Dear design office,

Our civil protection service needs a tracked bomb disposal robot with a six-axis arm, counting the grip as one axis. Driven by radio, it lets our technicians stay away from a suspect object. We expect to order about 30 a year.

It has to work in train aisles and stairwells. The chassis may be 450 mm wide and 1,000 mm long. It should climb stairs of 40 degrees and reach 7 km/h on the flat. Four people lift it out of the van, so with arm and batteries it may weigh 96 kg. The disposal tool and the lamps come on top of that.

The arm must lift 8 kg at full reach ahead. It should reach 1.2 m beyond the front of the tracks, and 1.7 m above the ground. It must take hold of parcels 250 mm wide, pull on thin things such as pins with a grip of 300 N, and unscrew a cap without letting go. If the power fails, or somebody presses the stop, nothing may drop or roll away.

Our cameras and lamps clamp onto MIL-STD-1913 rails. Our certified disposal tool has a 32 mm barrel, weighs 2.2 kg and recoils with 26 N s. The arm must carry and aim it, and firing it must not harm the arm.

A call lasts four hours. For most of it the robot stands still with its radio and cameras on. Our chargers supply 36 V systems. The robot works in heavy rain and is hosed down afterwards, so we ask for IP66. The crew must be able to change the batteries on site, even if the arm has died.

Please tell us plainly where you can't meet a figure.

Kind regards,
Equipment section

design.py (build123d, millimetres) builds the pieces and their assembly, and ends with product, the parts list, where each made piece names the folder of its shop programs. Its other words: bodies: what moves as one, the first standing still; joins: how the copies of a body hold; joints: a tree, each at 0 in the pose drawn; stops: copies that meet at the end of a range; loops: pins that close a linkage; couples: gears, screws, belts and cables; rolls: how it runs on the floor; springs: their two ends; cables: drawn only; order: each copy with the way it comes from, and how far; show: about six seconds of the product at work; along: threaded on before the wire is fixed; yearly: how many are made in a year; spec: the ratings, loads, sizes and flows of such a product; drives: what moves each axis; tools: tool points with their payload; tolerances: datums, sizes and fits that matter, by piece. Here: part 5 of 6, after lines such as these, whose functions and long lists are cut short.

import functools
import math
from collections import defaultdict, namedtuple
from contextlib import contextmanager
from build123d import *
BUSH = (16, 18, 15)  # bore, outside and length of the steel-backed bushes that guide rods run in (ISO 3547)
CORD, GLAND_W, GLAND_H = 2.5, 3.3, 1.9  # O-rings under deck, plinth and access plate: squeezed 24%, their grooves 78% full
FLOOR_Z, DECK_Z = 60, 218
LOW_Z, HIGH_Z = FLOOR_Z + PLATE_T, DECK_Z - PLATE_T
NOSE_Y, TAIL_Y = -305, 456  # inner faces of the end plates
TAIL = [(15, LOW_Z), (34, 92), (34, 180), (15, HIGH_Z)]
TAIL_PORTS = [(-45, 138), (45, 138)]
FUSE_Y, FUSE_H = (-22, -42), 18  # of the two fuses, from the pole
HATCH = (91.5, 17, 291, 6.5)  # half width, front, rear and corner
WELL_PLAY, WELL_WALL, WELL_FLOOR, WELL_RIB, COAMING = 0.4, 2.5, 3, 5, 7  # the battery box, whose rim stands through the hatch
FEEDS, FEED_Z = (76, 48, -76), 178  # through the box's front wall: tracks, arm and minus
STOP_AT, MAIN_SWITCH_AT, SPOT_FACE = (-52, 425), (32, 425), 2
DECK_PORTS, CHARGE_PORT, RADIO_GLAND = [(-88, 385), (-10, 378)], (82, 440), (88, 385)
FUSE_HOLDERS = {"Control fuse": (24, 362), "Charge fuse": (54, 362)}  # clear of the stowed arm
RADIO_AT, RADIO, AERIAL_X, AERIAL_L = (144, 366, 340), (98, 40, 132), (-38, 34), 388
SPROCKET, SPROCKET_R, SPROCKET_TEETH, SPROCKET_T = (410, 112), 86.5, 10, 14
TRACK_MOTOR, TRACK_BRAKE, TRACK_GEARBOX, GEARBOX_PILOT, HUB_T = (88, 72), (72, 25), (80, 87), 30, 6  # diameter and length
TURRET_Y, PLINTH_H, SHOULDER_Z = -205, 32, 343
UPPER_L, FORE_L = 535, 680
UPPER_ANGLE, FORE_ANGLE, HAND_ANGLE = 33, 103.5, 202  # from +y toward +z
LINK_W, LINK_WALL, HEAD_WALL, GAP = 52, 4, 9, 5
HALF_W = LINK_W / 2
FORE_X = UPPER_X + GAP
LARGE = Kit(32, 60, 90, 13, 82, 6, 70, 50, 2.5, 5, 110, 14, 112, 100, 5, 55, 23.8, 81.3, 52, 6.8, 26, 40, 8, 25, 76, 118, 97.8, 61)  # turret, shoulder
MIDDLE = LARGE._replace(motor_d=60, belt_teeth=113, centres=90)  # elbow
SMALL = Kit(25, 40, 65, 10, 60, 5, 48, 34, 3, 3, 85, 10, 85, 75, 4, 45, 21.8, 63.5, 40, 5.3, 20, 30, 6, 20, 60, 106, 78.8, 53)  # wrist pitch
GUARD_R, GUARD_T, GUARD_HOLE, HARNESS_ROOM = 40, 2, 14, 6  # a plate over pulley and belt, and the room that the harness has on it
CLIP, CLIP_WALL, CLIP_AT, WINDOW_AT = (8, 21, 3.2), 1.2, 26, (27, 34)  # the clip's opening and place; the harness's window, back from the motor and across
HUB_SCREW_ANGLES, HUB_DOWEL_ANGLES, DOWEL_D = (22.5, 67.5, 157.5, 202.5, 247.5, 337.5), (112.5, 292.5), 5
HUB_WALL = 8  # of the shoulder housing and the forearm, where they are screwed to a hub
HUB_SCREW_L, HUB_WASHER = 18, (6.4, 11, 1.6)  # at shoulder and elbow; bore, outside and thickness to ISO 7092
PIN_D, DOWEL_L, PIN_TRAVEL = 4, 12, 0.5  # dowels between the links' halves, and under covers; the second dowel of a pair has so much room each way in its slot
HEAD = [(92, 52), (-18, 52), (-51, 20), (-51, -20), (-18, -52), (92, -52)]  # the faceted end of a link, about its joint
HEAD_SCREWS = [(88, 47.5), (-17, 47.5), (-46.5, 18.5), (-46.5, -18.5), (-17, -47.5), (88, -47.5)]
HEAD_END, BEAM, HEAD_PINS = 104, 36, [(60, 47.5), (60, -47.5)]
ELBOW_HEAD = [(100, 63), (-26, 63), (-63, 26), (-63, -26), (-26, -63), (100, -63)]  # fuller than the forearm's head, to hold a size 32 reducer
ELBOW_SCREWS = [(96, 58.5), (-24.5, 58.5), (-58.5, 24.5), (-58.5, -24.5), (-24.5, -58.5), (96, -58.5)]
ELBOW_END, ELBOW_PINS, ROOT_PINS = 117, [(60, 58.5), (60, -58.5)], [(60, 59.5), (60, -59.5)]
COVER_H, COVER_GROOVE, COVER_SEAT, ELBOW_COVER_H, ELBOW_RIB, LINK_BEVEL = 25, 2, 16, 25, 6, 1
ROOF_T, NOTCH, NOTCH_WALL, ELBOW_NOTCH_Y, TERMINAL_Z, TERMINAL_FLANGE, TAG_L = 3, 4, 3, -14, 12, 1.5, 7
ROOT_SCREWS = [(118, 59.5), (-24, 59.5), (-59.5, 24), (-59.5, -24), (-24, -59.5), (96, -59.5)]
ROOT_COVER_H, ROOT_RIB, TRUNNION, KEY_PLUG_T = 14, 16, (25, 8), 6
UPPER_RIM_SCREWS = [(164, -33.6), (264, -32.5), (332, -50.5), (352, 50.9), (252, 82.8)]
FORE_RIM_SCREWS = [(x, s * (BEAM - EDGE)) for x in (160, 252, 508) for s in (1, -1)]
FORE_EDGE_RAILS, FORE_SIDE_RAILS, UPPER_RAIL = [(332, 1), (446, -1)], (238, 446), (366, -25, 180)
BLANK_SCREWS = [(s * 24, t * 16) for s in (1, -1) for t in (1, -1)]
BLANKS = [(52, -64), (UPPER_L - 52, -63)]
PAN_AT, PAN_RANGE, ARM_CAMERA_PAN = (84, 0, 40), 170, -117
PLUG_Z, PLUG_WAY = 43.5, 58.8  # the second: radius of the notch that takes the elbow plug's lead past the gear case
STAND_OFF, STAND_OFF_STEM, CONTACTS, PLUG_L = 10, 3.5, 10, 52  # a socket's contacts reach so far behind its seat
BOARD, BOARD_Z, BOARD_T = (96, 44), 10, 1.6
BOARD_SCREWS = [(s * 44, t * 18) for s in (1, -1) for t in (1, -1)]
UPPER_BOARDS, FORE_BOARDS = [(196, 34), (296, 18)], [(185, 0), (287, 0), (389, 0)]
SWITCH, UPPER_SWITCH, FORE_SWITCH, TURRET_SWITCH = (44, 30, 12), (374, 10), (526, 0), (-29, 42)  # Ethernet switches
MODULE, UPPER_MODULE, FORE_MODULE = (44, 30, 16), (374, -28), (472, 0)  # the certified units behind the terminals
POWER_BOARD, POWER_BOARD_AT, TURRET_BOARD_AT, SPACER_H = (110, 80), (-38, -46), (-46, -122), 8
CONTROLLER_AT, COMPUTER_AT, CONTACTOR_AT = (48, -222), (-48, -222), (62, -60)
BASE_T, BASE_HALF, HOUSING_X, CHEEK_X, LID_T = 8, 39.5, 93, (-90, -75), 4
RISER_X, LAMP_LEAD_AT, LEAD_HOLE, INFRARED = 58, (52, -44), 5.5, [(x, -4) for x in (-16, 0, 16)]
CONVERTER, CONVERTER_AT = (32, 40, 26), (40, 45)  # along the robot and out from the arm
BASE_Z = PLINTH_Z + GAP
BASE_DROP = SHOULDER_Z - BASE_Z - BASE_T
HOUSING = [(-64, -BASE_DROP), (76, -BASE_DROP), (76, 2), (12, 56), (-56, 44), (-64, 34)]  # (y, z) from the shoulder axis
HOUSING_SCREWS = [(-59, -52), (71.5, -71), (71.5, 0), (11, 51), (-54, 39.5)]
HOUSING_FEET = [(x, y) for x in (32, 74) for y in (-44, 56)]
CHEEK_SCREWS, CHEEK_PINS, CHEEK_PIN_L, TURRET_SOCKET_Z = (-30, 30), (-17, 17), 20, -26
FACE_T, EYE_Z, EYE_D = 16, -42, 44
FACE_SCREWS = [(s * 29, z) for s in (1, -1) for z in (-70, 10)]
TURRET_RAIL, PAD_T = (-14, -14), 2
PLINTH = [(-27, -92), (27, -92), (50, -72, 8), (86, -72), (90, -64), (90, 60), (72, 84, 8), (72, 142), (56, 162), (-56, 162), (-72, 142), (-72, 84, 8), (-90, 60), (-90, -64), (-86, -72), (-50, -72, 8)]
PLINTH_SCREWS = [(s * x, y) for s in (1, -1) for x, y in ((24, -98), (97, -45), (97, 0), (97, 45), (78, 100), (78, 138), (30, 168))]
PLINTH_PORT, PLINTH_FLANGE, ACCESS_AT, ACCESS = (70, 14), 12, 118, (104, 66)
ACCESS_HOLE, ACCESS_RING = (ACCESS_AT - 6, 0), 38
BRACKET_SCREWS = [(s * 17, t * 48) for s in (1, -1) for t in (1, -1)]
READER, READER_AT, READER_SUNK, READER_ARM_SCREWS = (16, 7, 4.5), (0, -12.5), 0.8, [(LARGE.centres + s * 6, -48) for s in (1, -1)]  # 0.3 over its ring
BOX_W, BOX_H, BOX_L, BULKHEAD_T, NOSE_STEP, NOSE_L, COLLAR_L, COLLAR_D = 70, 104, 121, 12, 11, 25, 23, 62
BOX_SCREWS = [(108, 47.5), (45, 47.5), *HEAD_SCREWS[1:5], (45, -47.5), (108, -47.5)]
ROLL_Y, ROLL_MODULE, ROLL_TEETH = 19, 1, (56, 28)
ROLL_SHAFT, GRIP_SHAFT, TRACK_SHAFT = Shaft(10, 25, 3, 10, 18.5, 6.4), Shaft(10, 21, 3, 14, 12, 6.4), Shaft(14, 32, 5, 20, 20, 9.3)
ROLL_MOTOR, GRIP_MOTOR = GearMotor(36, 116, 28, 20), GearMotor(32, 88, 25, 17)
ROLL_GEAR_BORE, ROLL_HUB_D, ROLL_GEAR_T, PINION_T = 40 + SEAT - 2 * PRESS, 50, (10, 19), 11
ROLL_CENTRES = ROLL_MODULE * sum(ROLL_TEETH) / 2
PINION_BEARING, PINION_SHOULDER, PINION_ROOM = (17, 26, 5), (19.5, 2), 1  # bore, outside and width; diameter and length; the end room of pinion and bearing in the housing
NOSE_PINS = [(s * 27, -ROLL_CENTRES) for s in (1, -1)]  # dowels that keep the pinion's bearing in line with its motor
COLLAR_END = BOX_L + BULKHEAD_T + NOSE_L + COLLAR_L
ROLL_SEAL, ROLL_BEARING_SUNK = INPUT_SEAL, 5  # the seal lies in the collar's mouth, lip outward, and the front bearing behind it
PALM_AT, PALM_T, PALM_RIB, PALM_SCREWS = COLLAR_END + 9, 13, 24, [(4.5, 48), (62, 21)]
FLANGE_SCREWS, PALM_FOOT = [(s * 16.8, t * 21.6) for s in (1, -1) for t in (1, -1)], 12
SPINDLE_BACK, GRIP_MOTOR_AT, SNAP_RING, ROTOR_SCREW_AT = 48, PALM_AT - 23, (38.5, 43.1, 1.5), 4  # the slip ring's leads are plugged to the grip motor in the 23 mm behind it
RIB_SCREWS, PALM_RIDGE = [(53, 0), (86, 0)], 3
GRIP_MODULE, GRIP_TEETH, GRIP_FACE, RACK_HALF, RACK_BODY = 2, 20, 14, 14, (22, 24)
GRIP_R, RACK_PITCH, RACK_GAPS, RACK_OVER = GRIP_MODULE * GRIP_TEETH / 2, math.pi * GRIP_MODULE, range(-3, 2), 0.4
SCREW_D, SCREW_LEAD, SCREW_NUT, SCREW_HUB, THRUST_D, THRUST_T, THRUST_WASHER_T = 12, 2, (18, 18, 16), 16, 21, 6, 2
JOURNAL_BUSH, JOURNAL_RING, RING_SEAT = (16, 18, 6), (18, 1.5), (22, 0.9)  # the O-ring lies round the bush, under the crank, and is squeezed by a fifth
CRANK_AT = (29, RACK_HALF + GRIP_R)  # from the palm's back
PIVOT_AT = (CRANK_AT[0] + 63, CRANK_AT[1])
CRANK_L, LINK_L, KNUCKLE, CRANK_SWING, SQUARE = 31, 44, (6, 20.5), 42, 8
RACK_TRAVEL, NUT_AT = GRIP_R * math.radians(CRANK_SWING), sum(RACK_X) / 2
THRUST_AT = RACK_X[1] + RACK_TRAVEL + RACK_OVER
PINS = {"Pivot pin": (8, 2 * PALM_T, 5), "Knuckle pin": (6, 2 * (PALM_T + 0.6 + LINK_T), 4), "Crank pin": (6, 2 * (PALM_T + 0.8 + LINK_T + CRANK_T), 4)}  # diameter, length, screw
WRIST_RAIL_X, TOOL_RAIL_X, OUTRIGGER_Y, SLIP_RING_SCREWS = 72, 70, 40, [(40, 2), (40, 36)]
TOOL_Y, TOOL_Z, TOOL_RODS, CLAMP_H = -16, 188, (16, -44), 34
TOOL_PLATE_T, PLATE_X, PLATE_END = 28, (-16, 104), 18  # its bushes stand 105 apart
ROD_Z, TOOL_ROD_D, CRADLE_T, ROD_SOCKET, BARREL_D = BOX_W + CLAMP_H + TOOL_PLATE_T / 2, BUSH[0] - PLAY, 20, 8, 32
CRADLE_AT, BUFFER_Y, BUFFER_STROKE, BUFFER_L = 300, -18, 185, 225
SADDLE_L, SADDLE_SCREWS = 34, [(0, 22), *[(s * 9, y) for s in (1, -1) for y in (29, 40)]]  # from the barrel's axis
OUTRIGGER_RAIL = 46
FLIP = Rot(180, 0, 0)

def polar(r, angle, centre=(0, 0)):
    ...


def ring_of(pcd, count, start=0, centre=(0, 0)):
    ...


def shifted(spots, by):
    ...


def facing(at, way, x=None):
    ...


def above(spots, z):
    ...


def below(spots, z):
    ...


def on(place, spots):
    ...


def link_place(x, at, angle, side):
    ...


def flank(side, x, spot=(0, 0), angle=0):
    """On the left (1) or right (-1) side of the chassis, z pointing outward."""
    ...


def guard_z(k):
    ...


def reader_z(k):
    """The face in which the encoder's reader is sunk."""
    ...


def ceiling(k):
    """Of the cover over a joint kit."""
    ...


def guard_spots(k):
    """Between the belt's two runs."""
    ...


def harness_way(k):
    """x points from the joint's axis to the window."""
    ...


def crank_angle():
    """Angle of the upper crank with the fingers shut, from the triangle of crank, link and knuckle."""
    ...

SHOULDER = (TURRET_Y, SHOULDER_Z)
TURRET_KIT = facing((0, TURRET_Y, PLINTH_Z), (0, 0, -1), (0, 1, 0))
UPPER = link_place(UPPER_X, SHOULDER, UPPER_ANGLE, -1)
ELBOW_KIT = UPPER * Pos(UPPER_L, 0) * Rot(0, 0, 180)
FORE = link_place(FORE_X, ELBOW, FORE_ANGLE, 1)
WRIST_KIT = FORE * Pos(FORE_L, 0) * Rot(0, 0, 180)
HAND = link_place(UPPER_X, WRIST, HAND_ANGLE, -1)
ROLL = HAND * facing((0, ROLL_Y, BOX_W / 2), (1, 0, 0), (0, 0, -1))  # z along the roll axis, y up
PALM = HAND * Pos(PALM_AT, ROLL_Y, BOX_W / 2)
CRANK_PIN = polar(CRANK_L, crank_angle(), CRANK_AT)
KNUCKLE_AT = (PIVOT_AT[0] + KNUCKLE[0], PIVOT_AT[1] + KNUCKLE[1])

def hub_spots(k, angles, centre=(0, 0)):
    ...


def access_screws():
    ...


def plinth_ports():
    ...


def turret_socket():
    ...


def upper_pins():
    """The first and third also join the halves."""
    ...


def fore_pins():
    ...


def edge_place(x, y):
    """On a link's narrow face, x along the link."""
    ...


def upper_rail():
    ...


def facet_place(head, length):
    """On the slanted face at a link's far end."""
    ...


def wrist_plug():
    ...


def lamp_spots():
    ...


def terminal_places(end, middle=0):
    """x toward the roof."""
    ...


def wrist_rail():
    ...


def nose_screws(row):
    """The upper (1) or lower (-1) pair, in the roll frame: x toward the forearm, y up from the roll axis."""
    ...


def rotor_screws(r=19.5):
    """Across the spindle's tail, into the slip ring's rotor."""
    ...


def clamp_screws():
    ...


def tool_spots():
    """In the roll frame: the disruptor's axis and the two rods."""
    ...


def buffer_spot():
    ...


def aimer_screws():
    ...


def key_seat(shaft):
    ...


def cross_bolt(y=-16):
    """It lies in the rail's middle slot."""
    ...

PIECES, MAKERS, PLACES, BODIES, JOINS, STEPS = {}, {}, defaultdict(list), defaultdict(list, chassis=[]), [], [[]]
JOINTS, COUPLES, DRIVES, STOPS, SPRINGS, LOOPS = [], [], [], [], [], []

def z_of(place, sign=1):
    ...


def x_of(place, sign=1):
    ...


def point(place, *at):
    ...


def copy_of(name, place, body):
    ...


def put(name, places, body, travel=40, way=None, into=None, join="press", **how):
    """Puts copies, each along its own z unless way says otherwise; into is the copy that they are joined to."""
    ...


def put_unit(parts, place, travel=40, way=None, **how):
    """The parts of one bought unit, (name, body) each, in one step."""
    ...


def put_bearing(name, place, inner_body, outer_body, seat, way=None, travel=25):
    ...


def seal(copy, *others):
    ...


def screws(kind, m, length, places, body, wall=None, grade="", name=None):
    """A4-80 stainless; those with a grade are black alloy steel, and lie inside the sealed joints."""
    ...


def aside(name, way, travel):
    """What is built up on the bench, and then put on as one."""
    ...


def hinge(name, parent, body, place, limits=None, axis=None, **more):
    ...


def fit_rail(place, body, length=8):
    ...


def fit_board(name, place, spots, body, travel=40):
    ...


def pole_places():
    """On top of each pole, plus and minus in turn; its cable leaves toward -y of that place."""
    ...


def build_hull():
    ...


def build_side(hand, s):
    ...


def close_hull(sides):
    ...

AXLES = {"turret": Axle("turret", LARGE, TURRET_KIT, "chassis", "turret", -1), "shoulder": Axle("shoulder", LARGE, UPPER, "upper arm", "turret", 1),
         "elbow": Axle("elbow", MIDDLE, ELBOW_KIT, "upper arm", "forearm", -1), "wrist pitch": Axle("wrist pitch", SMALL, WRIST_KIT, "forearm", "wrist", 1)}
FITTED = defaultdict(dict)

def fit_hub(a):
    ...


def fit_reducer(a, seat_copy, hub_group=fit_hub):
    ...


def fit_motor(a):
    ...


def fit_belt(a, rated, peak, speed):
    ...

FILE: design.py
def fit_guard(a):
    k, body = a.kit, a.housing
    plate = a.place * Pos(0, 0, guard_z(k))
    put(f"Guard spacer {k.size}", on(a.place, above(guard_spots(k), LINK_W)), body, 25)
    with aside(f"{a.name} guard", z_of(a.place), 20):
        guard = put(f"Belt guard {k.size}", plate, body)
        put("Cable bush", plate, body, 12, into=guard, join="glue")
        put("Cable clip", plate * harness_way(k) * Pos(CLIP_AT, 0, GUARD_T), body, 10, into=guard, join="glue")
    screws("button", 3, 6, on(plate, above(guard_spots(k), GUARD_T)), body)


def fit_reader(a, holder):
    put("Encoder reader", a.place * Pos(*READER_AT, reader_z(a.kit) + READER_SUNK) * FLIP, a.housing, 30, into=holder, join="glue")


def bolt_to_hub(a, link, wall, length, kind="cap"):
    seal(FITTED[a.name]["hub"], link)
    screws(kind, a.kit.hub_screw, length, on(a.place, below(hub_spots(a.kit, HUB_SCREW_ANGLES), -GAP - wall)), a.carried)


def clamp_to_hub(a, link):
    """Shoulder and elbow pass their torque on by friction. The screws are tightened to 17 N m, and the sealing compound is a bead outside them, so that the face stays dry."""
    seats = on(a.place, below(hub_spots(a.kit, HUB_SCREW_ANGLES), -GAP - HUB_WALL))
    seal(FITTED[a.name]["hub"], link)
    put("Hub washer", seats, a.carried, 10)
    screws("cap", a.kit.hub_screw, HUB_SCREW_L, [seat * Pos(0, 0, HUB_WASHER[2]) for seat in seats], a.carried, grade="12.9", name="Hub screw")


def fit_pins(places, body, into):
    put(f"Dowel {PIN_D}", [place * Pos(0, 0, -DOWEL_L / 2) for place in places], body, 10, into=into)


def fit_terminals(places, body, cover):
    """A bush and a washer keep each post, its tag and its nut off the cover."""
    put("Terminal bush", places, body, 6, into=cover, join="glue")
    put("Terminal", [place * Pos(0, 0, TERMINAL_FLANGE) for place in places], body, 12)
    for name, behind in (("Terminal washer", 0), ("Solder tag", 1), ("Terminal nut", 1.5)):
        put(name, [place * Pos(0, 0, -NOTCH_WALL - behind) * FLIP for place in places], body, 8)


def fit_cover(place, body, link, a=None):
    name, k, end, spots, pins = ("Elbow cover", MIDDLE, (ELBOW_END, ELBOW_NOTCH_Y), ELBOW_SCREWS, ELBOW_PINS) if a and a.kit is MIDDLE else ("Joint cover", SMALL, (HEAD_END, 0), HEAD_SCREWS, HEAD_PINS)
    face = place * Pos(0, 0, LINK_W)
    fit_pins(on(face, above(pins, 0)), body, link)
    with aside(f"{name.lower()} {len(PLACES[name]) + 1}", z_of(place), 30):
        cover = seal(put(name, face, body), link)
        for colour, spot in zip(("green", "yellow", "red"), lamp_spots()):
            put(f"Lamp {colour}", place * Pos(*spot, ceiling(k) + ROOF_T), body, 10, into=cover, join="glue")
        fit_terminals(on(face, terminal_places(*end)), body, cover)
        if a:
            fit_reader(a, cover)
    screws("cap", 4, 50, on(face, above(spots, COVER_SEAT)), body)


# ---- turret
HOUSING_PLACE, CHEEK_PLACE = link_place(FORE_X, SHOULDER, 0, 1), link_place(CHEEK_X[1], SHOULDER, 180, -1)
FACE_PLACE = facing(((FORE_X + HOUSING_X) / 2, TURRET_Y + HOUSING[0][0], SHOULDER_Z), (0, -1, 0), (1, 0, 0))


def build_turret_top(a):
    base = Pos(0, TURRET_Y, BASE_Z)
    fit_hub(a)
    with aside("turret base", [0, 0, 1], 30):
        plate = put("Turret base", base, "turret")
    bolt_to_hub(a, plate, BASE_T, 16, "sunk")
    put("Base cover", base * Pos(0, 0, BASE_T), "turret", 10, into=plate, join="glue")
    strips = put("Channel strip", [base * Rot(0, 0, angle) * FLIP for angle in (0, 180)], "turret", 20, into=plate, join="glue")
    seal(FITTED["turret"]["hub"], *strips)
    FITTED["turret"]["housing"] = seal(put("Shoulder housing", HOUSING_PLACE, "turret", 30, [0, 0, 1]), plate)
    screws("sunk", 6, 16, on(base, below(HOUSING_FEET, 0)), "turret")


def build_turret():
    a, body, k = AXLES["turret"], "chassis", LARGE
    with aside("turret", [0, 0, 1], 100):
        plinth = put("Plinth", a.place, body)
        access = a.place * Pos(ACCESS_AT, 0, 0) * FLIP
        put("Access seal", a.place * Pos(*ACCESS_HOLE, GLAND_H / 2), body, 10, [0, 0, 1])
        put("Plinth seal", a.place * Pos(0, 0, PLINTH_H - GLAND_H / 2), body, 10)
        put("Access plate", access, body)
        screws("sunk", 4, 10, on(a.place, below(access_screws(), -4)), body)
        put("Payload socket M12", on(a.place, plinth_ports()), body, 15)
        fit_reducer(a, plinth, build_turret_top)
        with aside("turret motor", z_of(a.place), 50):
            put("Turret motor bracket", a.place, body)
            fit_motor(a)
        screws("cap", 5, 25, on(a.place, above(shifted(BRACKET_SCREWS, (k.centres, 0)), LINK_W - 5)), body)
        fit_belt(a, 100, 160, 25)  # limited by its driver
        with aside("turret reader", z_of(a.place), 30):
            fit_reader(a, put("Reader arm", a.place, body))
        screws("cap", 4, 35, on(a.place, above(READER_ARM_SCREWS, reader_z(k) + 4)), body)
    screws("cap", 4, 8, above(shifted(PLINTH_SCREWS, (0, TURRET_Y)), DECK_Z + 3), body, "Deck-1")
    hinge("turret", body, "turret", a.place, [-180, 180], [0, 0, 1])

def close_turret(trunnion):
    """The cheek floats on its screws until the trunnion has centred it. Then they are tightened, and the base is drilled and reamed through the cheek for the dowels."""
    body, lid = "turret", HOUSING_PLACE * Pos(0, 0, HOUSING_X - FORE_X - LID_T)
    thick = CHEEK_X[1] - CHEEK_X[0]
    with aside("cheek", [-1, 0, 0], 30):
        cheek = seal(put("Cheek", CHEEK_PLACE, body), "Turret base-1")
        JOINS.append([put_bearing("Trunnion bearing", CHEEK_PLACE, "upper arm", body, cheek, [1, 0, 0]), trunnion, "press"])
    screws("button", 4, 25, on(CHEEK_PLACE, above([(y, -BASE_DROP - BASE_T / 2) for y in CHEEK_SCREWS], thick)), body)
    put("Cheek dowel", on(CHEEK_PLACE, above([(y, -BASE_DROP - BASE_T / 2) for y in CHEEK_PINS], -DOWEL_L / 2)), body, 25, into=cheek)
    put("Grommet", CHEEK_PLACE * Pos(0, -BASE_DROP - BASE_T / 2, thick), body, 10, into=cheek, join="glue")
    for name, (x, z), along in (("Converter", CONVERTER_AT, (1, 0, 0)), ("Ethernet switch", TURRET_SWITCH, (0, 0, 1))):
        put(name, HOUSING_PLACE * facing((x, 16 - BASE_DROP, z), (0, 1, 0), along), body, 70, [1, 0, 0], into=FITTED["turret"]["housing"], join="glue")
    put("Turret socket", HOUSING_PLACE * turret_socket(), body, 15)
    put("Grommet", lid * Pos(*LAMP_LEAD_AT, LID_T), body, 10, into=seal(put("Housing lid", lid, body), FITTED["turret"]["housing"]), join="glue")
    screws("sunk", 4, 12, on(lid, above(HOUSING_SCREWS, LID_T)), body)
    face = seal(put("Camera face", FACE_PLACE, body), FITTED["turret"]["housing"])
    screws("cap", 4, 20, on(FACE_PLACE, above(FACE_SCREWS, FACE_T - 4)), body)
    put("Drive camera", FACE_PLACE * Pos(0, EYE_Z, 0), body, 25, into=face, join="glue")
    put("Bezel", FACE_PLACE * Pos(0, EYE_Z, FACE_T), body, 10)
    screws("cap", 2.5, 10, on(FACE_PLACE, above(ring_of(EYE_D + 10, 6, 0, (0, EYE_Z)), FACE_T + 4)), body)
    put("Infrared lamp", on(FACE_PLACE, above(INFRARED, FACE_T)), body, 15, into=face, join="glue")
    (y0, z0), (y1, z1) = HOUSING[3], HOUSING[4]
    roof = HOUSING_PLACE * facing(((y0 + y1) / 2, (z0 + z1) / 2, (HOUSING_X - FORE_X - LID_T) / 2), (z1 - z0, y0 - y1, 0), (0, 0, 1))
    put("Rest pad", [roof * Pos(s * 16.5, t * 14.5, PAD_T * (s < 0)) * Rot(0, 90 - 90 * s, 0) for s in (1, -1) for t in (1, -1)], body, 10, z_of(roof), into=FITTED["turret"]["housing"], join="glue")
    for s, x in ((1, HOUSING_X), (-1, -CHEEK_X[0])):
        place = flank(s, x, (TURRET_Y + TURRET_RAIL[0], SHOULDER_Z + TURRET_RAIL[1]), 180)
        put("Spotlight", place, body, 70, [0, -1, 0], into=fit_rail(place, body, 8 if s > 0 else 10), join="clamp")


# ---- links
def fit_zoom_camera(name, place, body, length, end, pan=0):
    rail, head, axis = fit_rail(place, body, length), f"{name.lower()} head", place * Pos(*PAN_AT)
    parts = [copy_of(name, place, body), copy_of(f"{name} head", axis * Rot(0, 0, pan), head)]
    STEPS[-1].append({"put": parts, "path": [x_of(place, end), z_of(place, 60)]})
    JOINS.append([parts[0], rail, "clamp"])
    hinge(f"{name.lower()} pan", body, head, axis, [-PAN_RANGE - pan, PAN_RANGE - pan])
    DRIVES.append({"joint": f"{name.lower()} pan", "by": parts, "rated": 0.3, "peak": 0.5, "speed": 60})


def fit_socket(name, place, body):
    put("Socket stand-off", place, body, 10)
    put(name, place * Pos(0, 0, STAND_OFF), body, 15)


def fit_units(place, switch_at, module_at, body, half):
    for name, at in (("Ethernet switch", switch_at), ("Tool module", module_at)):
        put(name, place * Pos(*at, LINK_WALL), body, into=half, join="glue")


def build_upper_arm():
    body, shoulder, elbow = "upper arm", AXLES["shoulder"], AXLES["elbow"]
    with aside(body, [-1, 0, 0], 30):
        half = put("Upper arm inner half", UPPER, body)
        fit_reducer(shoulder, half)
        fit_reducer(elbow, half)
        for at in UPPER_BOARDS:
            fit_board("Joint driver board", UPPER * Pos(*at, BOARD_Z), BOARD_SCREWS, body)
        fit_units(UPPER, UPPER_SWITCH, UPPER_MODULE, body, half)
        fit_pins(on(UPPER, above(upper_pins()[::2], HALF_W)), body, half)
        with aside("upper arm motors", z_of(UPPER), 70):
            outer = seal(put("Upper arm outer half", UPPER, body), half)
            fit_motor(shoulder)
            fit_motor(elbow)
        screws("cap", 4, 30, on(UPPER, above(UPPER_RIM_SCREWS, LINK_W - 4)), body)
        # Level, with 8 kg at full reach, the shoulder bears 331 N m, above the maker's 281 N m: for short spells, under the reducer's peak, and at rest on its brake.
        # The elbow then bears 194 N m.
        fit_belt(shoulder, 281, 484, 12)
        fit_belt(elbow, 200, 320, 20)
        fit_guard(shoulder)
        fit_guard(elbow)
        fit_pins(on(UPPER, above(ROOT_PINS, LINK_W)), body, outer)
        with aside("root cover", z_of(UPPER), 30):
            cover = seal(put("Root cover", UPPER * Pos(0, 0, LINK_W), body), outer)
            fit_reader(shoulder, cover)
            put("Key plug", UPPER * Pos(LARGE.centres, 0, LINK_W + ROOT_COVER_H + ROOT_RIB), body, 10)
        screws("cap", 4, 45, on(UPPER, above(ROOT_SCREWS, LINK_W + ROOT_COVER_H - 4)), body)
        fit_cover(ELBOW_KIT, body, outer, elbow)
        for at in BLANKS:
            put("Blanking plate", UPPER * edge_place(*at), body)
            screws("sunk", 4, 8, on(UPPER * edge_place(*at), above(BLANK_SCREWS, 3)), body)
        fit_socket("Camera plug", UPPER * facet_place(ELBOW_HEAD, UPPER_L), body)
    clamp_to_hub(shoulder, FITTED["turret"]["housing"])
    hinge("shoulder", "turret", body, UPPER, [-15 - UPPER_ANGLE, 195 - UPPER_ANGLE], [1, 0, 0])  # while it points over the hull, the controller keeps it above level
    return cover


def build_forearm():
    body, a = "forearm", AXLES["wrist pitch"]
    with aside(body, [1, 0, 0], 30):
        half = put("Forearm inner half", FORE, body)
        fit_reducer(a, half)
        for at in FORE_BOARDS:
            fit_board("Joint driver board", FORE * Pos(*at, BOARD_Z), BOARD_SCREWS, body)
        fit_units(FORE, FORE_SWITCH, FORE_MODULE, body, half)
        fit_pins(on(FORE, above(fore_pins()[::2], HALF_W)), body, half)
        with aside("forearm motor", z_of(FORE), 70):
            outer = seal(put("Forearm outer half", FORE, body), half)
            fit_motor(a)
        screws("cap", 4, 30, on(FORE, above(FORE_RIM_SCREWS, LINK_W - 4)), body)
        fit_belt(a, 70, 120, 30)  # limited by its driver
        fit_guard(a)
        fit_cover(WRIST_KIT, body, outer, a)
        for x, s in FORE_EDGE_RAILS:
            fit_rail(FORE * edge_place(x, s * BEAM), body, 12)
        for x in FORE_SIDE_RAILS:
            fit_rail(FORE * Pos(x, 0, LINK_W), body)
        fit_socket("Camera plug", FORE * wrist_plug(), body)
        fit_socket("Payload socket M12", FORE * facet_place(HEAD, FORE_L), body)
    clamp_to_hub(AXLES["elbow"], half)
    fit_cover(FORE, body, outer)
    bend = FORE_ANGLE - UPPER_ANGLE
    hinge("elbow", "upper arm", body, ELBOW_KIT, [-90 - bend, 180 - bend], [1, 0, 0])


# ---- wrist and gripper
def build_finger(name, place):
    """place: the palm's frame, turned over for the lower finger."""
    crank, link, finger = f"{name} crank", f"{name} link", f"{name} finger"
    axis = place * Pos(*CRANK_AT, 0) * Rot(0, 0, crank_angle())
    put("Crank shaft", axis, crank, 50)
    put("Finger", place * Pos(*PIVOT_AT, 0), finger, 40, x_of(place))
    slope = math.degrees(math.atan2(KNUCKLE_AT[1] - CRANK_PIN[1], KNUCKLE_AT[0] - CRANK_PIN[0]))
    links = []
    for face in (Location(), FLIP):
        links.append(put("Finger link", place * Pos(*CRANK_PIN, 0) * Rot(0, 0, slope) * face * Pos(0, 0, PALM_T + 0.5), link, 20))
        put("Crank", axis * face * Pos(0, 0, PALM_T + 0.3), crank, 20)
        put("Crank washer", axis * face * Pos(0, 0, PINS["Crank pin"][1] / 2), crank, 10)
        screws("button", 5, 10, [axis * face * Pos(0, 0, PINS["Crank pin"][1] / 2 + 1.5)], crank)
    for (pin, (_, length, m)), at, body in zip(PINS.items(), (PIVOT_AT, KNUCKLE_AT, CRANK_PIN), ("palm", link, crank)):
        put(pin, place * Pos(*at, 0), body, 55, z_of(place, -1))
        screws("button", m, 8, [place * Pos(*at, length / 2)], body)
    hinge("grip" if name == "upper" else crank, "palm", crank, axis, [0, CRANK_SWING] if name == "upper" else [-2, CRANK_SWING + 2])
    hinge(link, crank, link, place * Pos(*CRANK_PIN, 0), [-80, 10])
    hinge(finger, "palm", finger, place * Pos(*PIVOT_AT, 0), [-2, 64])
    LOOPS.append({"between": [link, finger], "at": point(place, *KNUCKLE_AT, 0), "axis": z_of(place)})


def fit_palm_half(name, place):
    spots = [(CRANK_AT[0], s * CRANK_AT[1]) for s in (1, -1)]
    with aside(name.lower(), z_of(place), 40):
        half = put(name, place, "palm")
        put("Journal bush", on(place, above(spots, GRIP_FACE / 2 + 0.2)), "palm", 20, into=half)
        put("Journal seal", on(place, above(spots, PALM_T + (0.3 - RING_SEAT[1]) / 2)), "palm", 15)
    return half


def build_gripper(motor):
    along, screw_body = lambda x: ROLL * Pos(0, 0, PALM_AT + x), "lead screw"
    put("Thrust washer", along(0), "palm", 30)
    screw, nut = put_unit([("Lead screw", screw_body), ("Lead screw nut", "rack")], along(0), 30)
    parts = [copy_of("Thrust bearing washer", along(THRUST_AT), screw_body), copy_of("Thrust bearing cage", along(THRUST_AT + THRUST_T / 2), "palm")]
    STEPS[-1].append({"put": parts, "from": z_of(ROLL), "travel": 10})
    rack = put("Rack", PALM, "rack", 30, z_of(PALM, -1))
    hands, pinions = (("upper", PALM), ("lower", PALM * FLIP)), []
    for name, place in hands:
        axis = place * Pos(*CRANK_AT, 0) * Rot(0, 0, crank_angle())
        pinions.append(put("Grip pinion", axis, f"{name} crank", 30, z_of(place * Rot(-90, 0, 0))))
    half = seal(fit_palm_half("Palm tapped half", PALM * FLIP), "Roll spindle-1")
    put("Gripper camera", along(80), "palm", 30, z_of(PALM), into=half, join="glue")
    seal(fit_palm_half("Palm plain half", PALM), half, "Roll spindle-1")
    screws("cap", 4, 20, on(ROLL, above(FLANGE_SCREWS, PALM_AT + PALM_FOOT)), "palm")
    screws("cap", 3, 20, on(PALM, above([(x, s * y) for x, y in PALM_SCREWS for s in (1, -1)], PALM_T)), "palm")
    for _, place in hands:
        for spot, length in zip(RIB_SCREWS, (8, 12)):  # they plug the ways by which the camera and its lead are potted
            screws("button", 3, length, on(place, above([spot], PALM_RIB + PALM_RIDGE)), "palm")
    for name, place in hands:
        build_finger(name, place)
    JOINTS.append({"name": "rack", "type": "slide", "on": "palm", "moves": "rack", "at": point(PALM, NUT_AT, 0, 0), "axis": z_of(ROLL), "range": [-RACK_OVER, RACK_TRAVEL + RACK_OVER]})
    STOPS.extend({"joint": "rack", "at": at, "between": [rack, copy]} for at, copy in ((-RACK_OVER, screw), (RACK_TRAVEL + RACK_OVER, parts[0])))
    hinge(screw_body, "palm", screw_body, along(NUT_AT))
    COUPLES.append({"follows": "rack", "drive": "grip", "ratio": math.radians(GRIP_R), "between": [rack, pinions[0]]})
    COUPLES.append({"follows": "lower crank", "drive": "rack", "ratio": 1 / math.radians(GRIP_R), "between": [pinions[1], rack]})
    COUPLES.append({"follows": screw_body, "drive": "rack", "ratio": -360 / SCREW_LEAD, "between": [screw, nut], "unit": True})
    # Both cranks together. 390 N at each finger's tip takes 56 N m a crank and 4 more in its bushes, 6 kN of the screw and, at a friction of 0.15, 7.1 N m of the motor.
    # The screw's lead of 3.3 degrees holds the grip without power.
    DRIVES.append({"joint": "grip", "by": motor, "rated": 130, "peak": 140, "speed": 9})  # the peak is limited by its driver


def build_wrist():
    body, a, along = "wrist", AXLES["wrist pitch"], lambda z: ROLL * Pos(0, 0, z)
    box = put("Wrist box", HAND, body)
    bolt_to_hub(a, box, 6, 14)
    bend = HAND_ANGLE - FORE_ANGLE
    hinge("wrist pitch", "forearm", body, WRIST_KIT, [-100 - bend, 100 - bend], [1, 0, 0])
    hinge("wrist roll", body, "palm", along(COLLAR_END))  # with the side tool fitted and the fingers over 75 apart, the controller stops it short of the cradle
    motor_face = ROLL * Pos(0, -ROLL_CENTRES, BOX_L)
    with aside("roll unit", z_of(ROLL), 130):
        housing = put("Roll housing", along(BOX_L + BULKHEAD_T), body)
        front = put_bearing("Roll bearing", along(COLLAR_END - ROLL_BEARING_SUNK - 7), "palm", body, housing)
        put("Roll seal", along(COLLAR_END - ROLL_SEAL[2]), body, 10, into=housing)
        with aside("spindle", z_of(ROLL), 150):
            spindle = put("Roll spindle", ROLL, "palm")
            with aside("grip motor", z_of(ROLL, -1), 160):
                grip_motor = put_unit([("Grip motor", "palm"), ("Grip motor shaft", "lead screw")], along(GRIP_MOTOR_AT))
                put("Grip key", along(GRIP_MOTOR_AT) * key_seat(GRIP_SHAFT), "lead screw", 10, into=grip_motor[1])
            screws("cap", 3, 25, on(ROLL, above(ring_of(GRIP_MOTOR.pcd, 4, 45), PALM_AT - 4)), "palm")
        gear = put("Roll gear", along(BOX_L + BULKHEAD_T + 1) * Rot(0, 0, 180 / ROLL_TEETH[0]), "palm", 140, z_of(ROLL, -1), into=spindle)
        with aside("roll drive", z_of(ROLL, -1), 110):
            bulkhead = seal(put("Bulkhead", along(BOX_L), body), housing, box)
            fit_pins(on(ROLL, above(NOSE_PINS, BOX_L + BULKHEAD_T)), body, bulkhead)
            rear = put_bearing("Roll bearing", along(BOX_L), "palm", body, bulkhead, z_of(ROLL, -1))
            motor = put_unit([("Roll motor", body), ("Roll motor shaft", "roll pinion")], motor_face, 40, z_of(ROLL, -1))
            screws("cap", 3, 16, on(motor_face, above(ring_of(ROLL_MOTOR.pcd, 4, 45), BULKHEAD_T - 3.5)), body)
            put("Roll key", motor_face * key_seat(ROLL_SHAFT), "roll pinion", 10, into=motor[1])
            with aside("roll pinion", z_of(ROLL), 40):
                teeth = motor_face * Pos(0, 0, BULKHEAD_T + PINION_ROOM)
                pinion = put("Roll pinion", teeth, "roll pinion", into=motor[1], join="glue")
                inner, _ = put_unit([("Pinion bearing inner ring", "roll pinion"), ("Pinion bearing outer ring", body)], teeth * Pos(0, 0, PINION_T + PINION_SHOULDER[1]), 10)
                JOINS.append([inner, pinion, "press"])
        JOINS.extend([ring, spindle, "press"] for ring in (front, rear))
        put("Roll circlip", along(BOX_L - SNAP_RING[2]), "palm", in_place="opened", into=spindle, join="snap")
        put_unit([("Slip ring body", body), ("Slip ring rotor", "palm")], along(SPINDLE_BACK), 20, z_of(ROLL, -1))
        screws("button", 3, 8, on(along(SPINDLE_BACK), rotor_screws()), "palm")
    for row, seat, length in ((1, NOSE_L - 4, 40), (-1, NOSE_STEP, 30)):
        screws("cap", 4, length, on(ROLL, above(nose_screws(row), BOX_L + BULKHEAD_T + seat)), body)
    screws("cap", 3, 8, on(HAND, above(SLIP_RING_SCREWS, 9)), body)
    hinge("roll pinion", body, "roll pinion", motor_face)
    COUPLES.append({"follows": "roll pinion", "drive": "wrist roll", "ratio": -ROLL_TEETH[0] / ROLL_TEETH[1], "between": [pinion, gear]})
    DRIVES.append({"joint": "wrist roll", "by": motor, "rated": 15, "peak": 22, "speed": 60, "brake": True})
    build_gripper(grip_motor)
    lid = HAND * Pos(0, 0, BOX_W - LID_T)
    seal(put("Wrist lid", lid, body), box, bulkhead)
    screws("cap", 4, 10, on(lid, above(BOX_SCREWS, 2)), body)
    fit_zoom_camera("Wrist camera", HAND * wrist_rail(), body, 12, -160)


def build_tool():
    """The cradle recoils on two rods, against a hydraulic buffer whose spring runs it out again. A shot of 26 N s gives the 4 kg slide 85 J, which buffer and
    bushes take up with 520 N."""
    body, slide, rail_place = "wrist", "tool", HAND * Pos(TOOL_RAIL_X, 0, BOX_W)
    plate, (axis, rods), (rear, front) = HAND * Pos(0, 0, BOX_W + CLAMP_H), tool_spots(), PLATE_X
    outrigger = plate * facing((TOOL_RAIL_X, OUTRIGGER_Y, TOOL_PLATE_T), (0, 1, 0), (-1, 0, 0))
    put("Rail clamp", rail_place, body, 70, x_of(HAND, -1), into=fit_rail(rail_place, body), join="clamp")
    screws("cap", 5, 35, [rail_place * cross_bolt()], body)
    with aside("tool mount", z_of(HAND), 40):
        guide = put("Tool plate", plate, body)
        put("Guide bush", on(ROLL, above(rods, front - BUSH[2]) + below(rods, rear + BUSH[2])), body, 20, into=guide)
        put("Tool outrigger", outrigger, body, 30, z_of(HAND))
        screws("cap", 5, 25, on(plate, below([(TOOL_RAIL_X + s * 14, OUTRIGGER_Y) for s in (1, -1)], TOOL_PLATE_T - 14)), body)
        fit_rail(outrigger * Pos(0, OUTRIGGER_RAIL, 6), body, 12)
        buffer = put_unit([("Buffer body", body), ("Buffer rod", slide)], ROLL * Pos(*buffer_spot(), 0), 220)
        put("Buffer nut", on(ROLL, below([buffer_spot()], rear)), body, 110)
        put("Tool rod", on(ROLL, above(rods, rear)), slide, 130)
        washers = put("Rod washer", on(ROLL, below(rods, rear)), slide, 10)
        screws("cap", 6, 12, on(ROLL, below(rods, rear - 1.6)), slide)
        cradle = put("Tool cradle", ROLL * Pos(0, 0, CRADLE_AT), slide)
        screws("cap", 8, 20, on(ROLL, above(rods, CRADLE_AT + CRADLE_T - 6)), slide)
        screws("cap", 6, 25, on(ROLL, above([buffer_spot()], CRADLE_AT + CRADLE_T - 6)), slide)
        put("Aiming unit", ROLL * Pos(axis[0] + 46, axis[1] + 1, CRADLE_AT + CRADLE_T), slide)
        screws("cap", 3, 25, on(ROLL, below(aimer_screws(), CRADLE_AT)), slide)
        put("Cradle saddle", ROLL * Pos(*axis, CRADLE_AT - SADDLE_L), slide, 20, z_of(ROLL, -1))
        screws("button", 3, 25, on(ROLL, above(shifted(SADDLE_SCREWS, axis), CRADLE_AT + CRADLE_T)), slide)
    screws("cap", 5, 25, on(plate, above(clamp_screws(), 14)), body)
    put("Disruptor", ROLL * Pos(*axis, 0), slide, 60, z_of(ROLL, -1), into=cradle, join="clamp")
    put("Tool muzzle", ROLL * Pos(*axis, 0), slide, 30)
    screws("cap", 6, 25, [ROLL * facing((axis[0] - 14, axis[1] - 41, CRADLE_AT + CRADLE_T / 2), (-1, 0, 0))], slide)
    JOINTS.append({"name": "tool recoil", "type": "slide", "on": body, "moves": slide, "at": point(ROLL, *buffer_spot(), sum(PLATE_X) / 2), "axis": z_of(ROLL, -1), "range": [0, BUFFER_STROKE], "holds_by": "load"})
    STOPS.extend({"joint": "tool recoil", "at": at, "between": pair} for at, pair in ((0, [washers[0], guide]), (BUFFER_STROKE, [cradle, buffer[0]])))


build_hull()
close_hull({(hand, s): build_side(hand, s) for hand, s in (("left", 1), ("right", -1))})
build_turret()
close_turret(build_upper_arm())
fit_zoom_camera("Arm camera", UPPER * upper_rail(), "upper arm", 8, 76, ARM_CAMERA_PAN)
build_forearm()
build_wrist()
build_tool()

# ------------------------------------------------------------------ cables
FLAT, WIRE, COILED, HEAVY = 3, 2, 4.5, 6  # the harness is three leads, two of 2.5 mm2 and one for CAN and the run line: taped flat, but loose in the joints; the heavy cables have one core of 10 mm2
NET, CORE, SIGNAL = 1.5, 4, 5  # flat Ethernet cable, 1.5 x 6; a single core of 4 mm2; a track motor's cable for brake and Hall sensors
SOCKETS = {"in": (-41, 0), "out": (41, 0), "motor": (-16, 16), "brake": (-2, 17), "lamps": (17.2, 17.5), "hall": (-2, -18), "encoder": (11, -18)}  # on a joint driver board
POWER_SOCKETS = {"supply": (48, 14), "switched": (48, -14), "arm": (-49, -14), "turret": (-49, 14), "stop": (14, 35), "switch": (1, 35), "coil": (36, -35), "charge": (34, 34),
                 "tracks": (18, -35), "computer": (-4, -35), "radio": (-12, 35)}


def via(body, place, *corners):
    return [(body, (place * Pos(*corner)).position) for corner in corners]


def entry(body, at, way):
    return [body, [round(v, 2) for v in at], [round(v, 4) for v in way.normalized()]]


def lead(d, corners, finish="black rubber"):
    """A cable along straight runs, with a bend of 3.4 diameters at each corner."""
    runs = [b - a for (_, a), (_, b) in zip(corners, corners[1:])]
    through = [entry(*corners[0], runs[0])]
    for (body, at), a, b in zip(corners[1:], runs, runs[1:]):
        reach = max(1, 3.4 * d * math.tan(math.radians(a.get_angle(b)) / 2))
        through += [entry(body, at - a.normalized() * reach, a), entry(body, at + b.normalized() * reach, b)]
    return {"d": d, "finish": finish, "through": through + [entry(*corners[-1], runs[-1])]}


def coiled_lead(start, spine, turns, end):
    """A retractile lead. start, end: (body, place), z along the lead; spine: points on the coil's axis."""
    axis, r, through = Edge.make_spline([Vector(p) for p in spine]), 3.1 * COILED, []
    for k in range(4 * turns + 1):
        t = k / (4 * turns)
        along = axis.tangent_at(t)
        u = (Vector(1, 0, 0) - along * along.X).normalized()
        out, ahead = (u.rotate(Axis((0, 0, 0), along), 90 * (k + n)) for n in (0, 1))
        through.append(entry((start if t < 0.5 else end)[0], axis.position_at(t) + out * r, ahead * (2 * math.pi * r) + along * (axis.length / turns)))
    return {"d": COILED, "finish": "black plastic", "through": [entry(start[0], start[1].position, Plane(start[1]).z_dir), *through, entry(end[0], end[1].position, -Plane(end[1]).z_dir)]}


def socket(board, name, rise=20):
    """From a socket of a joint driver board, straight up."""
    body, place = board
    return via(body, place, (*SOCKETS[name], BOARD_T), (*SOCKETS[name], rise))


def unit_top(body, place, at, size, rise=18, off=(0, 0)):
    """From a switch or a tool module, straight up."""
    x, y, top = at[0] + off[0], at[1] + off[1], LINK_WALL + size[2]
    return via(body, place, (x, y, top), (x, y, top + rise))


def through_joint(a, lane, start):
    """From start in the carried link up the cable tube, where it twists, and through the bush; under the clip on the guard, and down the window. lane: its place across the clip."""
    k = a.kit
    top, way, down = guard_z(k) + GUARD_T + CLIP_WALL + CLIP[2] / 2, a.place * harness_way(k), (k.centres - WINDOW_AT[0] - 1.2 * lane, WINDOW_AT[1])
    return (via(a.carried, way, (-1.5, lane / 3, -GAP - start)) + via(a.housing, way, (-1.5, lane / 3, top), (CLIP_AT - CLIP[0], lane, top), (CLIP_AT + CLIP[0], lane, top))
            + via(a.housing, a.place, (*down, top), (*down, 40)))


def round_motor(a, z=40, side=1):
    k = a.kit
    return via(a.housing, a.place, (k.centres, side * (k.motor_d / 2 + (9 if k is LARGE else 5)), z), (k.centres + k.motor_d / 2 + 12, side * 22, z))


def motor_leads(a, board):
    k, kit = a.kit, functools.partial(via, a.housing, a.place)
    rim, low, top, window = k.centres + k.motor_d / 2, reader_z(k) - 1.1, guard_z(k) + GUARD_T + 2.5, k.centres - 19
    reader = kit((READER[0] / 2, READER_AT[1], low), (11, READER_AT[1], low), (18, READER_AT[1], top), (44, 8, top), (window, 37.5, top), (window, 37.5, 44))
    return [lead(FLAT, socket(board, "motor", 22) + kit((rim + 16, 0, 32), (rim, 0, 32))),
            lead(WIRE, socket(board, "hall", 28) + kit((rim + 16, 0, 38), (rim, 0, 38))),
            lead(WIRE, socket(board, "brake", 20) + kit((rim + 16, -8, 30), (rim + 10, -8, 14), (k.centres + 27, -8, 14))),
            lead(WIRE, reader + round_motor(a, 44) + socket(board, "encoder", 32)[::-1])]


def turret_cables():
    """The harness rises to the lamps' converter in the shoulder's housing, the Ethernet trunk to the switch beside it. In the base's channel, the trunk and the right lamp's lead lie on the harness."""
    base, housing = functools.partial(via, "turret", Pos(0, TURRET_Y, BASE_Z)), functools.partial(via, "turret", HOUSING_PLACE)
    (x, z), channel, top = CONVERTER_AT, BASE_T / 2, 16 - BASE_DROP + CONVERTER[2]
    low, high = FLAT / 2 + 0.1, 1.5 * FLAT + 0.2
    front, middle, ports = x - CONVERTER[0] / 2, (HOUSING_X - FORE_X) / 2, 16 - BASE_DROP + SWITCH[2]
    left, right = [via("turret", flank(s, at, (TURRET_Y + TURRET_RAIL[0], SHOULDER_Z + TURRET_RAIL[1]), 180), (-34, 0, 76), (8, 0, 76)) for s, at in ((1, HOUSING_X), (-1, -CHEEK_X[0]))]
    computer = via("chassis", Location(), (-30, -168, 104), (-30, -150, 104), (-30, -150, 140), (0, TURRET_Y - 3, 140))
    return [lead(FLAT, power("arm", 70) + via("chassis", Location(), (0, TURRET_Y, 145)) + base((0, 0, -30), (0, 0, low), (RISER_X, 0, low), (RISER_X, 0, 34), (RISER_X, front, 34))),
            lead(NET, computer + base((0, -3, -30), (0, -3, high), (RISER_X, -3, high), (RISER_X, -3, 30), (RISER_X, TURRET_SWITCH[0] + SWITCH[1] / 2, 30))),
            lead(FLAT, housing((-36, ports, middle), (-42, EYE_Z, middle), (HOUSING[0][0], EYE_Z, middle))),
            lead(FLAT, housing((-20, ports, middle), (-10, TURRET_SOCKET_Z, middle), (HOUSING[1][0] - CONTACTS, TURRET_SOCKET_Z, middle))),
            lead(FLAT, housing((*LAMP_LEAD_AT, z + CONVERTER[1] / 2), (*LAMP_LEAD_AT, 104)) + left),
            lead(FLAT, base((RISER_X - 5, front, 44), (RISER_X - 5, 3, 44), (RISER_X - 5, 3, high), (10, 3, high), (-20, 0, channel), (CHEEK_X[0] - 18, 0, channel)) + right),
            *[lead(FLAT, housing((front + 5, top, z + dx / 2), (front + 5, y - 6, z + dx / 2), (-30, y, middle + dx), (HOUSING[0][0] - 6, y, middle + dx))) for dx, y in INFRARED]]


def lamp_leads(body, place, under, source):
    """From lamp to lamp under a joint cover."""
    ends = via(body, place, *[(*spot, under) for spot in lamp_spots()[::-1]])
    return [lead(FLAT, source + ends[:1])] + [lead(FLAT, [a, b]) for a, b in zip(ends, ends[1:])]

def tags(end, middle=0):
    """The tips of a cover's two solder tags."""
    return [point(Pos(0, 0, LINK_W) * place, TAG_L - 0.5, 0, -NOTCH_WALL - 1.25) for place in terminal_places(end, middle)]


def terminal_leads(a, ends, module):
    """Along the cover's wall, outside the belt, and down the window."""
    x, kit = a.kit.centres, functools.partial(via, a.housing, a.place)
    return [lead(NET, kit((wall, y, z), (wall - 1.6 * n, y + 6, z), (wall - 1.6 * n, 22, z), (x, 33 - n, z), (x - 15, 33 - n, z), (x - 15, 33 - n, 42)) + round_motor(a, 42) + module[::-1]) for n, (wall, y, z) in enumerate(ends)]


def arm_cables():
    _, shoulder, elbow, pitch = AXLES.values()
    boards = [("upper arm", UPPER * Pos(*at, BOARD_Z)) for at in UPPER_BOARDS] + [("forearm", FORE * Pos(*at, BOARD_Z)) for at in FORE_BOARDS]
    upper_switch, upper_module = functools.partial(unit_top, "upper arm", UPPER, UPPER_SWITCH, SWITCH), unit_top("upper arm", UPPER, UPPER_MODULE, MODULE)
    fore_switch, fore_module = functools.partial(unit_top, "forearm", FORE, FORE_SWITCH, SWITCH), unit_top("forearm", FORE, FORE_MODULE, MODULE)
    housing, (x, z) = functools.partial(via, "turret", HOUSING_PLACE), CONVERTER_AT
    through_elbow = lambda lane: round_motor(elbow, 40 + lane / 2)[::-1] + through_joint(elbow, lane, 22)[::-1] + via("forearm", FORE, (130, lane, 34))
    through_wrist = lambda lane: round_motor(pitch, 38 + lane / 2)[::-1] + through_joint(pitch, lane, BOX_W / 2)[::-1]

    # The harness, from board to board
    cables = [lead(FLAT, run) for lane in (-FLAT, 0, FLAT) for run in (
        housing((x + lane, 16 - BASE_DROP + CONVERTER[2], z), (x + lane, 0, z)) + through_joint(shoulder, lane, z) + round_motor(shoulder, 40 + lane) + socket(boards[0], "in", 30)[::-1],
        socket(boards[1], "out", 30) + through_elbow(lane) + socket(boards[2], "in", 24)[::-1])]
    cables += [lead(FLAT, socket(a, "out") + via(a[0], a[1], (BOARD[0] / 2 + 2, 0, 34)) + socket(b, "in")[::-1]) for a, b in (boards[:2], boards[2:4], boards[3:])]
    cables += [lead(FLAT, socket(boards[n], "out", 28) + module[::-1]) for n, module in ((1, upper_module), (4, fore_module))]

    # Motors, brakes and sensors
    cables += motor_leads(shoulder, boards[0]) + motor_leads(elbow, boards[1]) + motor_leads(pitch, boards[4])
    roll_y = ROLL_Y - ROLL_CENTRES
    slip_ring, roll_motor = via("wrist", HAND, (SPINDLE_BACK - 36, ROLL_Y - 5, BOX_W / 2)), via("wrist", HAND, (-9, roll_y + 4, BOX_W / 2), (BOX_L - ROLL_MOTOR.length, roll_y, BOX_W / 2))
    for n, (board, name, end) in enumerate([(2, name, slip_ring) for name in ("motor", "hall", "encoder")] + [(3, name, roll_motor) for name in ("motor", "hall", "encoder", "brake")]):
        cables.append(lead(WIRE, socket(boards[board], name, 28 + n) + through_wrist(WIRE * n - 9) + end))
    cables += [lead(d, via("palm", ROLL, (0, y, SPINDLE_BACK + 2 * ROTOR_SCREW_AT), (0, y, GRIP_MOTOR_AT - GRIP_MOTOR.length))) for d, y in ((FLAT, -3), (WIRE, 3))]

    # Ethernet, from switch to switch and out to the cameras
    ports = 16 - BASE_DROP + SWITCH[2]
    cables += [lead(NET, housing((-22, ports, 30), (-22, -20, 30)) + through_joint(shoulder, 7.5, 30) + round_motor(shoulder, 45) + via("upper arm", UPPER, (250, 30, 40)) + upper_switch(24, (-12, 0))[::-1]),
               lead(NET, upper_switch(24) + through_elbow(7.5) + fore_switch(20, (-12, 0))[::-1]),
               lead(NET, fore_switch(24) + through_wrist(7) + slip_ring),
               lead(1.4, via("palm", ROLL, (16.8, 0, SPINDLE_BACK + 2 * ROTOR_SCREW_AT), (16.8, 0, PALM_AT + 66), (4, 0, PALM_AT + 74), (4, 0, PALM_AT + 80)))]
    ring = lambda z, *angles: [(*polar(44.2, angle), z) for angle in angles]
    for s, z in ((-1, 44.2), (1, 46.6)):  # two pairs for data and two for power, to each plug and to the payload socket, whose leads go round the reducer's other side
        notch, switch = polar(PLUG_WAY - 0.4, 135 + s), fore_switch(z - LINK_WALL - SWITCH[2], (12, 4 * s))
        cables += [lead(NET, upper_switch(28, (12, 4 * s)) + round_motor(elbow, 44)[::-1] + via("upper arm", ELBOW_KIT, (64, 36, 44), (62, 38, 67.5), (20, 46, 67.5), (-18, 46, 67.5), (*notch, 67.5), (*notch, PLUG_Z))
                        + via("upper arm", UPPER * facet_place(ELBOW_HEAD, UPPER_L), (0, 0, STAND_OFF - CONTACTS))),
                   lead(WIRE, switch + round_motor(pitch, z)[::-1] + via("forearm", WRIST_KIT, *ring(z, 64, 76, 90), (0, HEAD[0][1] + STAND_OFF - CONTACTS, z))),
                   lead(WIRE, switch + round_motor(pitch, z, -1)[::-1] + via("forearm", WRIST_KIT, *ring(z, *range(296, 140, -12)), (*polar(43.6, 135), z), (*polar(50, 135), z)))]

    # Lamps and terminals of the three covers
    for a, board, ends, module in ((elbow, boards[1], tags(ELBOW_END, ELBOW_NOTCH_Y), upper_module), (pitch, boards[4], tags(HEAD_END), fore_module)):
        window, under = a.kit.centres - 30, ceiling(a.kit) - 1.6
        cables += lamp_leads(a.housing, a.place, under, socket(board, "lamps", 32) + round_motor(a, 42)[::-1] + via(a.housing, a.place, (window, 37.3, 42), (window, 37.3, under), (12, 35, under), (-4, 14, under)))
        cables += terminal_leads(a, ends, module)
    cables += lamp_leads("forearm", FORE, under, socket(boards[2], "lamps", 26) + via("forearm", FORE, (76, -6, 36), (44, -6, under), (12, 0, under)))
    cables += [lead(NET, via("forearm", FORE, (wall, y, z), (72, y, z), (72, y, 38)) + fore_module[::-1]) for wall, y, z in tags(HEAD_END)]

    arm_plug, wrist_socket = (place * Pos(0, 0, STAND_OFF + PLUG_L) for place in (UPPER * facet_place(ELBOW_HEAD, UPPER_L), FORE * wrist_plug()))
    inlet = facing((-42, 0, 26), (-1, 0, 0))
    return cables + [coiled_lead(("upper arm", arm_plug), [point(UPPER, *p) for p in ((590, -130, 62), (544, -114, 84), (498, -64, 100))], 10, ("upper arm", UPPER * upper_rail() * inlet)),
                     coiled_lead(("forearm", wrist_socket), [point(HAND, *p) for p in ((-128, 62, -36), (-128, 132, -28), (-94, 166, -4), (-62, 132, 30))], 15, ("wrist", HAND * wrist_rail() * inlet))]


def power(name, rise=40):
    return via("chassis", Pos(*POWER_BOARD_AT, LOW_Z + SPACER_H), (*POWER_SOCKETS[name], BOARD_T), (*POWER_SOCKETS[name], rise))


def battery_cables():
    """Each link goes from a minus pole to the next battery's plus pole. The contactor's front pole serves the tracks, its rear pole the arm."""
    inside = functools.partial(via, "chassis", Location())
    lugs = [point(place, 0, -20, 3) for place in pole_places()]
    stud = lambda s, t, z: (CONTACTOR_AT[0] + s * 12, CONTACTOR_AT[1] + t * 10, LOW_Z + z)
    (x, y, z), (tracks, arm, minus), wall = point(pole_places()[0], 0, 0, FUSE_H / 2), FEEDS, HATCH[1] + WELL_PLAY + WELL_WALL
    down, out = lambda at: [(at, wall + 5, z - 3), (at, wall + 5, FEED_Z + 9)], lambda at: (at, wall - 20, FEED_Z)
    return [*[lead(HEAVY, inside(*lugs[n : n + 2]), "red rubber") for n in (1, 3)],
            lead(HEAVY, inside((x + 9, y + FUSE_Y[0], z), (81, 52, z - 2), *down(tracks)), "red rubber"),
            lead(CORE, inside((x, y + FUSE_Y[1] - 9, z), *down(arm)), "red rubber"),
            lead(HEAVY, inside(lugs[5], (-82, 222, z - 3), (-82, 70, z - 3), *down(minus))),
            lead(HEAVY, inside(out(tracks), stud(1, -1, FEED_Z - LOW_Z), stud(1, -1, 62)), "red rubber"),
            lead(HEAVY, inside(stud(-1, -1, 62), stud(-1, -1, 92), (70, -140, LOW_Z + 92), (70, -140, LOW_Z + 26), (70, -168, LOW_Z + 26)), "red rubber"),
            lead(CORE, inside(out(arm), (arm, -16, FEED_Z)) + power("supply", 80)[::-1], "red rubber"),
            lead(CORE, inside(stud(1, 1, 57), (CONTACTOR_AT[0] + 12, -24, LOW_Z + 57)) + power("switched", 49)[::-1], "red rubber"),
            lead(CORE, inside(stud(-1, 1, 57)) + power("switched", 49)[::-1], "red rubber"),
            lead(HEAVY, inside(out(minus), (minus, -30, FEED_Z), (26, -50, 166), (26, -140, 130), (26, -140, LOW_Z + 26), (26, -168, LOW_Z + 26))),
            lead(CORE, inside((18, -168, LOW_Z + 30), (18, -100, LOW_Z + 34)) + power("supply", 26)[::-1])]


def hull_cables():
    inside, kit = functools.partial(via, "chassis", Location()), functools.partial(via, "chassis", TURRET_KIT)
    board, motor, reader = ("chassis", Pos(*TURRET_BOARD_AT, LOW_Z + SPACER_H)), LARGE.centres, (READER_AT[1], reader_z(LARGE) - 2)
    aft = lambda s, z, *to: inside((s * 95.5, -14, z), (s * 95.5, 310, z), *to)
    control, charge = FUSE_HOLDERS.values()
    contacts = DECK_Z - CONTACTS
    cables = [lead(FLAT, power("tracks", 22) + inside((12, -140, LOW_Z + 20), (12, -168, LOW_Z + 20))),
              lead(FLAT, inside((-68, -168, LOW_Z + 44)) + power("radio", 36)[::-1]),
              lead(FLAT, power("coil", 24) + inside((CONTACTOR_AT[0] - 23, CONTACTOR_AT[1], LOW_Z + 32))),
              lead(FLAT, power("turret", 34) + socket(board, "in", 34)[::-1]),
              lead(FLAT, power("computer", 30) + inside((-56, -168, LOW_Z + 38))),
              lead(FLAT, power("charge", 94) + aft(1, 168, (charge[0], 335, 180), (charge[0], charge[1] - 6.5, 180))),
              lead(FLAT, inside((charge[0], charge[1] + 6.5, 180), (CHARGE_PORT[0], 415, 180), (*CHARGE_PORT, 180), (*CHARGE_PORT, contacts))),
              lead(FLAT, power("switch", 108) + aft(1, 182, (control[0], 325, 182), (control[0], control[1] - 6.5, 182))),
              lead(FLAT, inside((control[0], control[1] + 6.5, 182), (MAIN_SWITCH_AT[0], MAIN_SWITCH_AT[1] - 9.5, 182))),
              lead(FLAT, power("stop", 102) + aft(-1, 176, (STOP_AT[0], 380, 176), (STOP_AT[0], STOP_AT[1] - 9.5, 176))),
              lead(FLAT, socket(board, "motor", 50) + kit((motor + 62, -12, 44), (motor + 36, -12, 44))),
              lead(WIRE, socket(board, "hall", 50) + kit((motor + 62, -6, 40), (motor + 37.5, -6, 40))),
              lead(WIRE, socket(board, "brake", 40) + kit((motor + 44, 0, 80), (motor + 44, 0, 13), (motor + 28, 0, 13))),
              lead(WIRE, socket(board, "encoder", 80) + kit((-24, reader[0], 96), (-24, *reader), (-READER[0] / 2, *reader)))]
    for s in (1, -1):
        for n, d in enumerate((CORE, CORE, CORE, SIGNAL)):
            x, z, end = 48 + s * (4 + 5 * n), 138 + 5 * n, s * (36 + 7 * n)
            cables.append(lead(d, inside((x, -168, LOW_Z + 12), (x, -104, LOW_Z + 12), (s * 50, -104, z)) + aft(s, z, (end, 340, SPROCKET[1]), (end, SPROCKET[0] - TRACK_MOTOR[0] / 2, SPROCKET[1]))))
        cables.append(lead(FLAT, inside((-44, -168, 112), (-44, -146, 112), (-44, -146, 136)) + kit((-50, s * 52, 114), (-50, s * 52, 27), (-51, s * PLINTH_PORT[0], PLINTH_PORT[1]), (PLINTH[3][1] + CONTACTS, s * PLINTH_PORT[0], PLINTH_PORT[1]))))
    deck, tail = [inside((*at, contacts), (*at, 192)) for at in DECK_PORTS], [inside((x, TAIL_Y + TAIL[1][0] - 1 - CONTACTS, z), (x, TAIL_Y + 9, z)) for x, z in TAIL_PORTS]
    cables += [lead(FLAT, run) for run in (socket(board, "out", 62) + aft(-1, 164, (*DECK_PORTS[0], 164)) + deck[0][:1], deck[0] + deck[1][::-1],
                                           deck[1] + inside((DECK_PORTS[1][0], TAIL_Y - 6, 180), (TAIL_PORTS[1][0], TAIL_Y + 9, 164)) + tail[1][::-1], tail[1] + tail[0][::-1])]
    return cables + [lead(5, power("radio", 116) + aft(1, 190, (*RADIO_GLAND, 190), (*RADIO_GLAND, 270), (137, RADIO_AT[1], 300), (137, RADIO_AT[1], RADIO_AT[2])))]
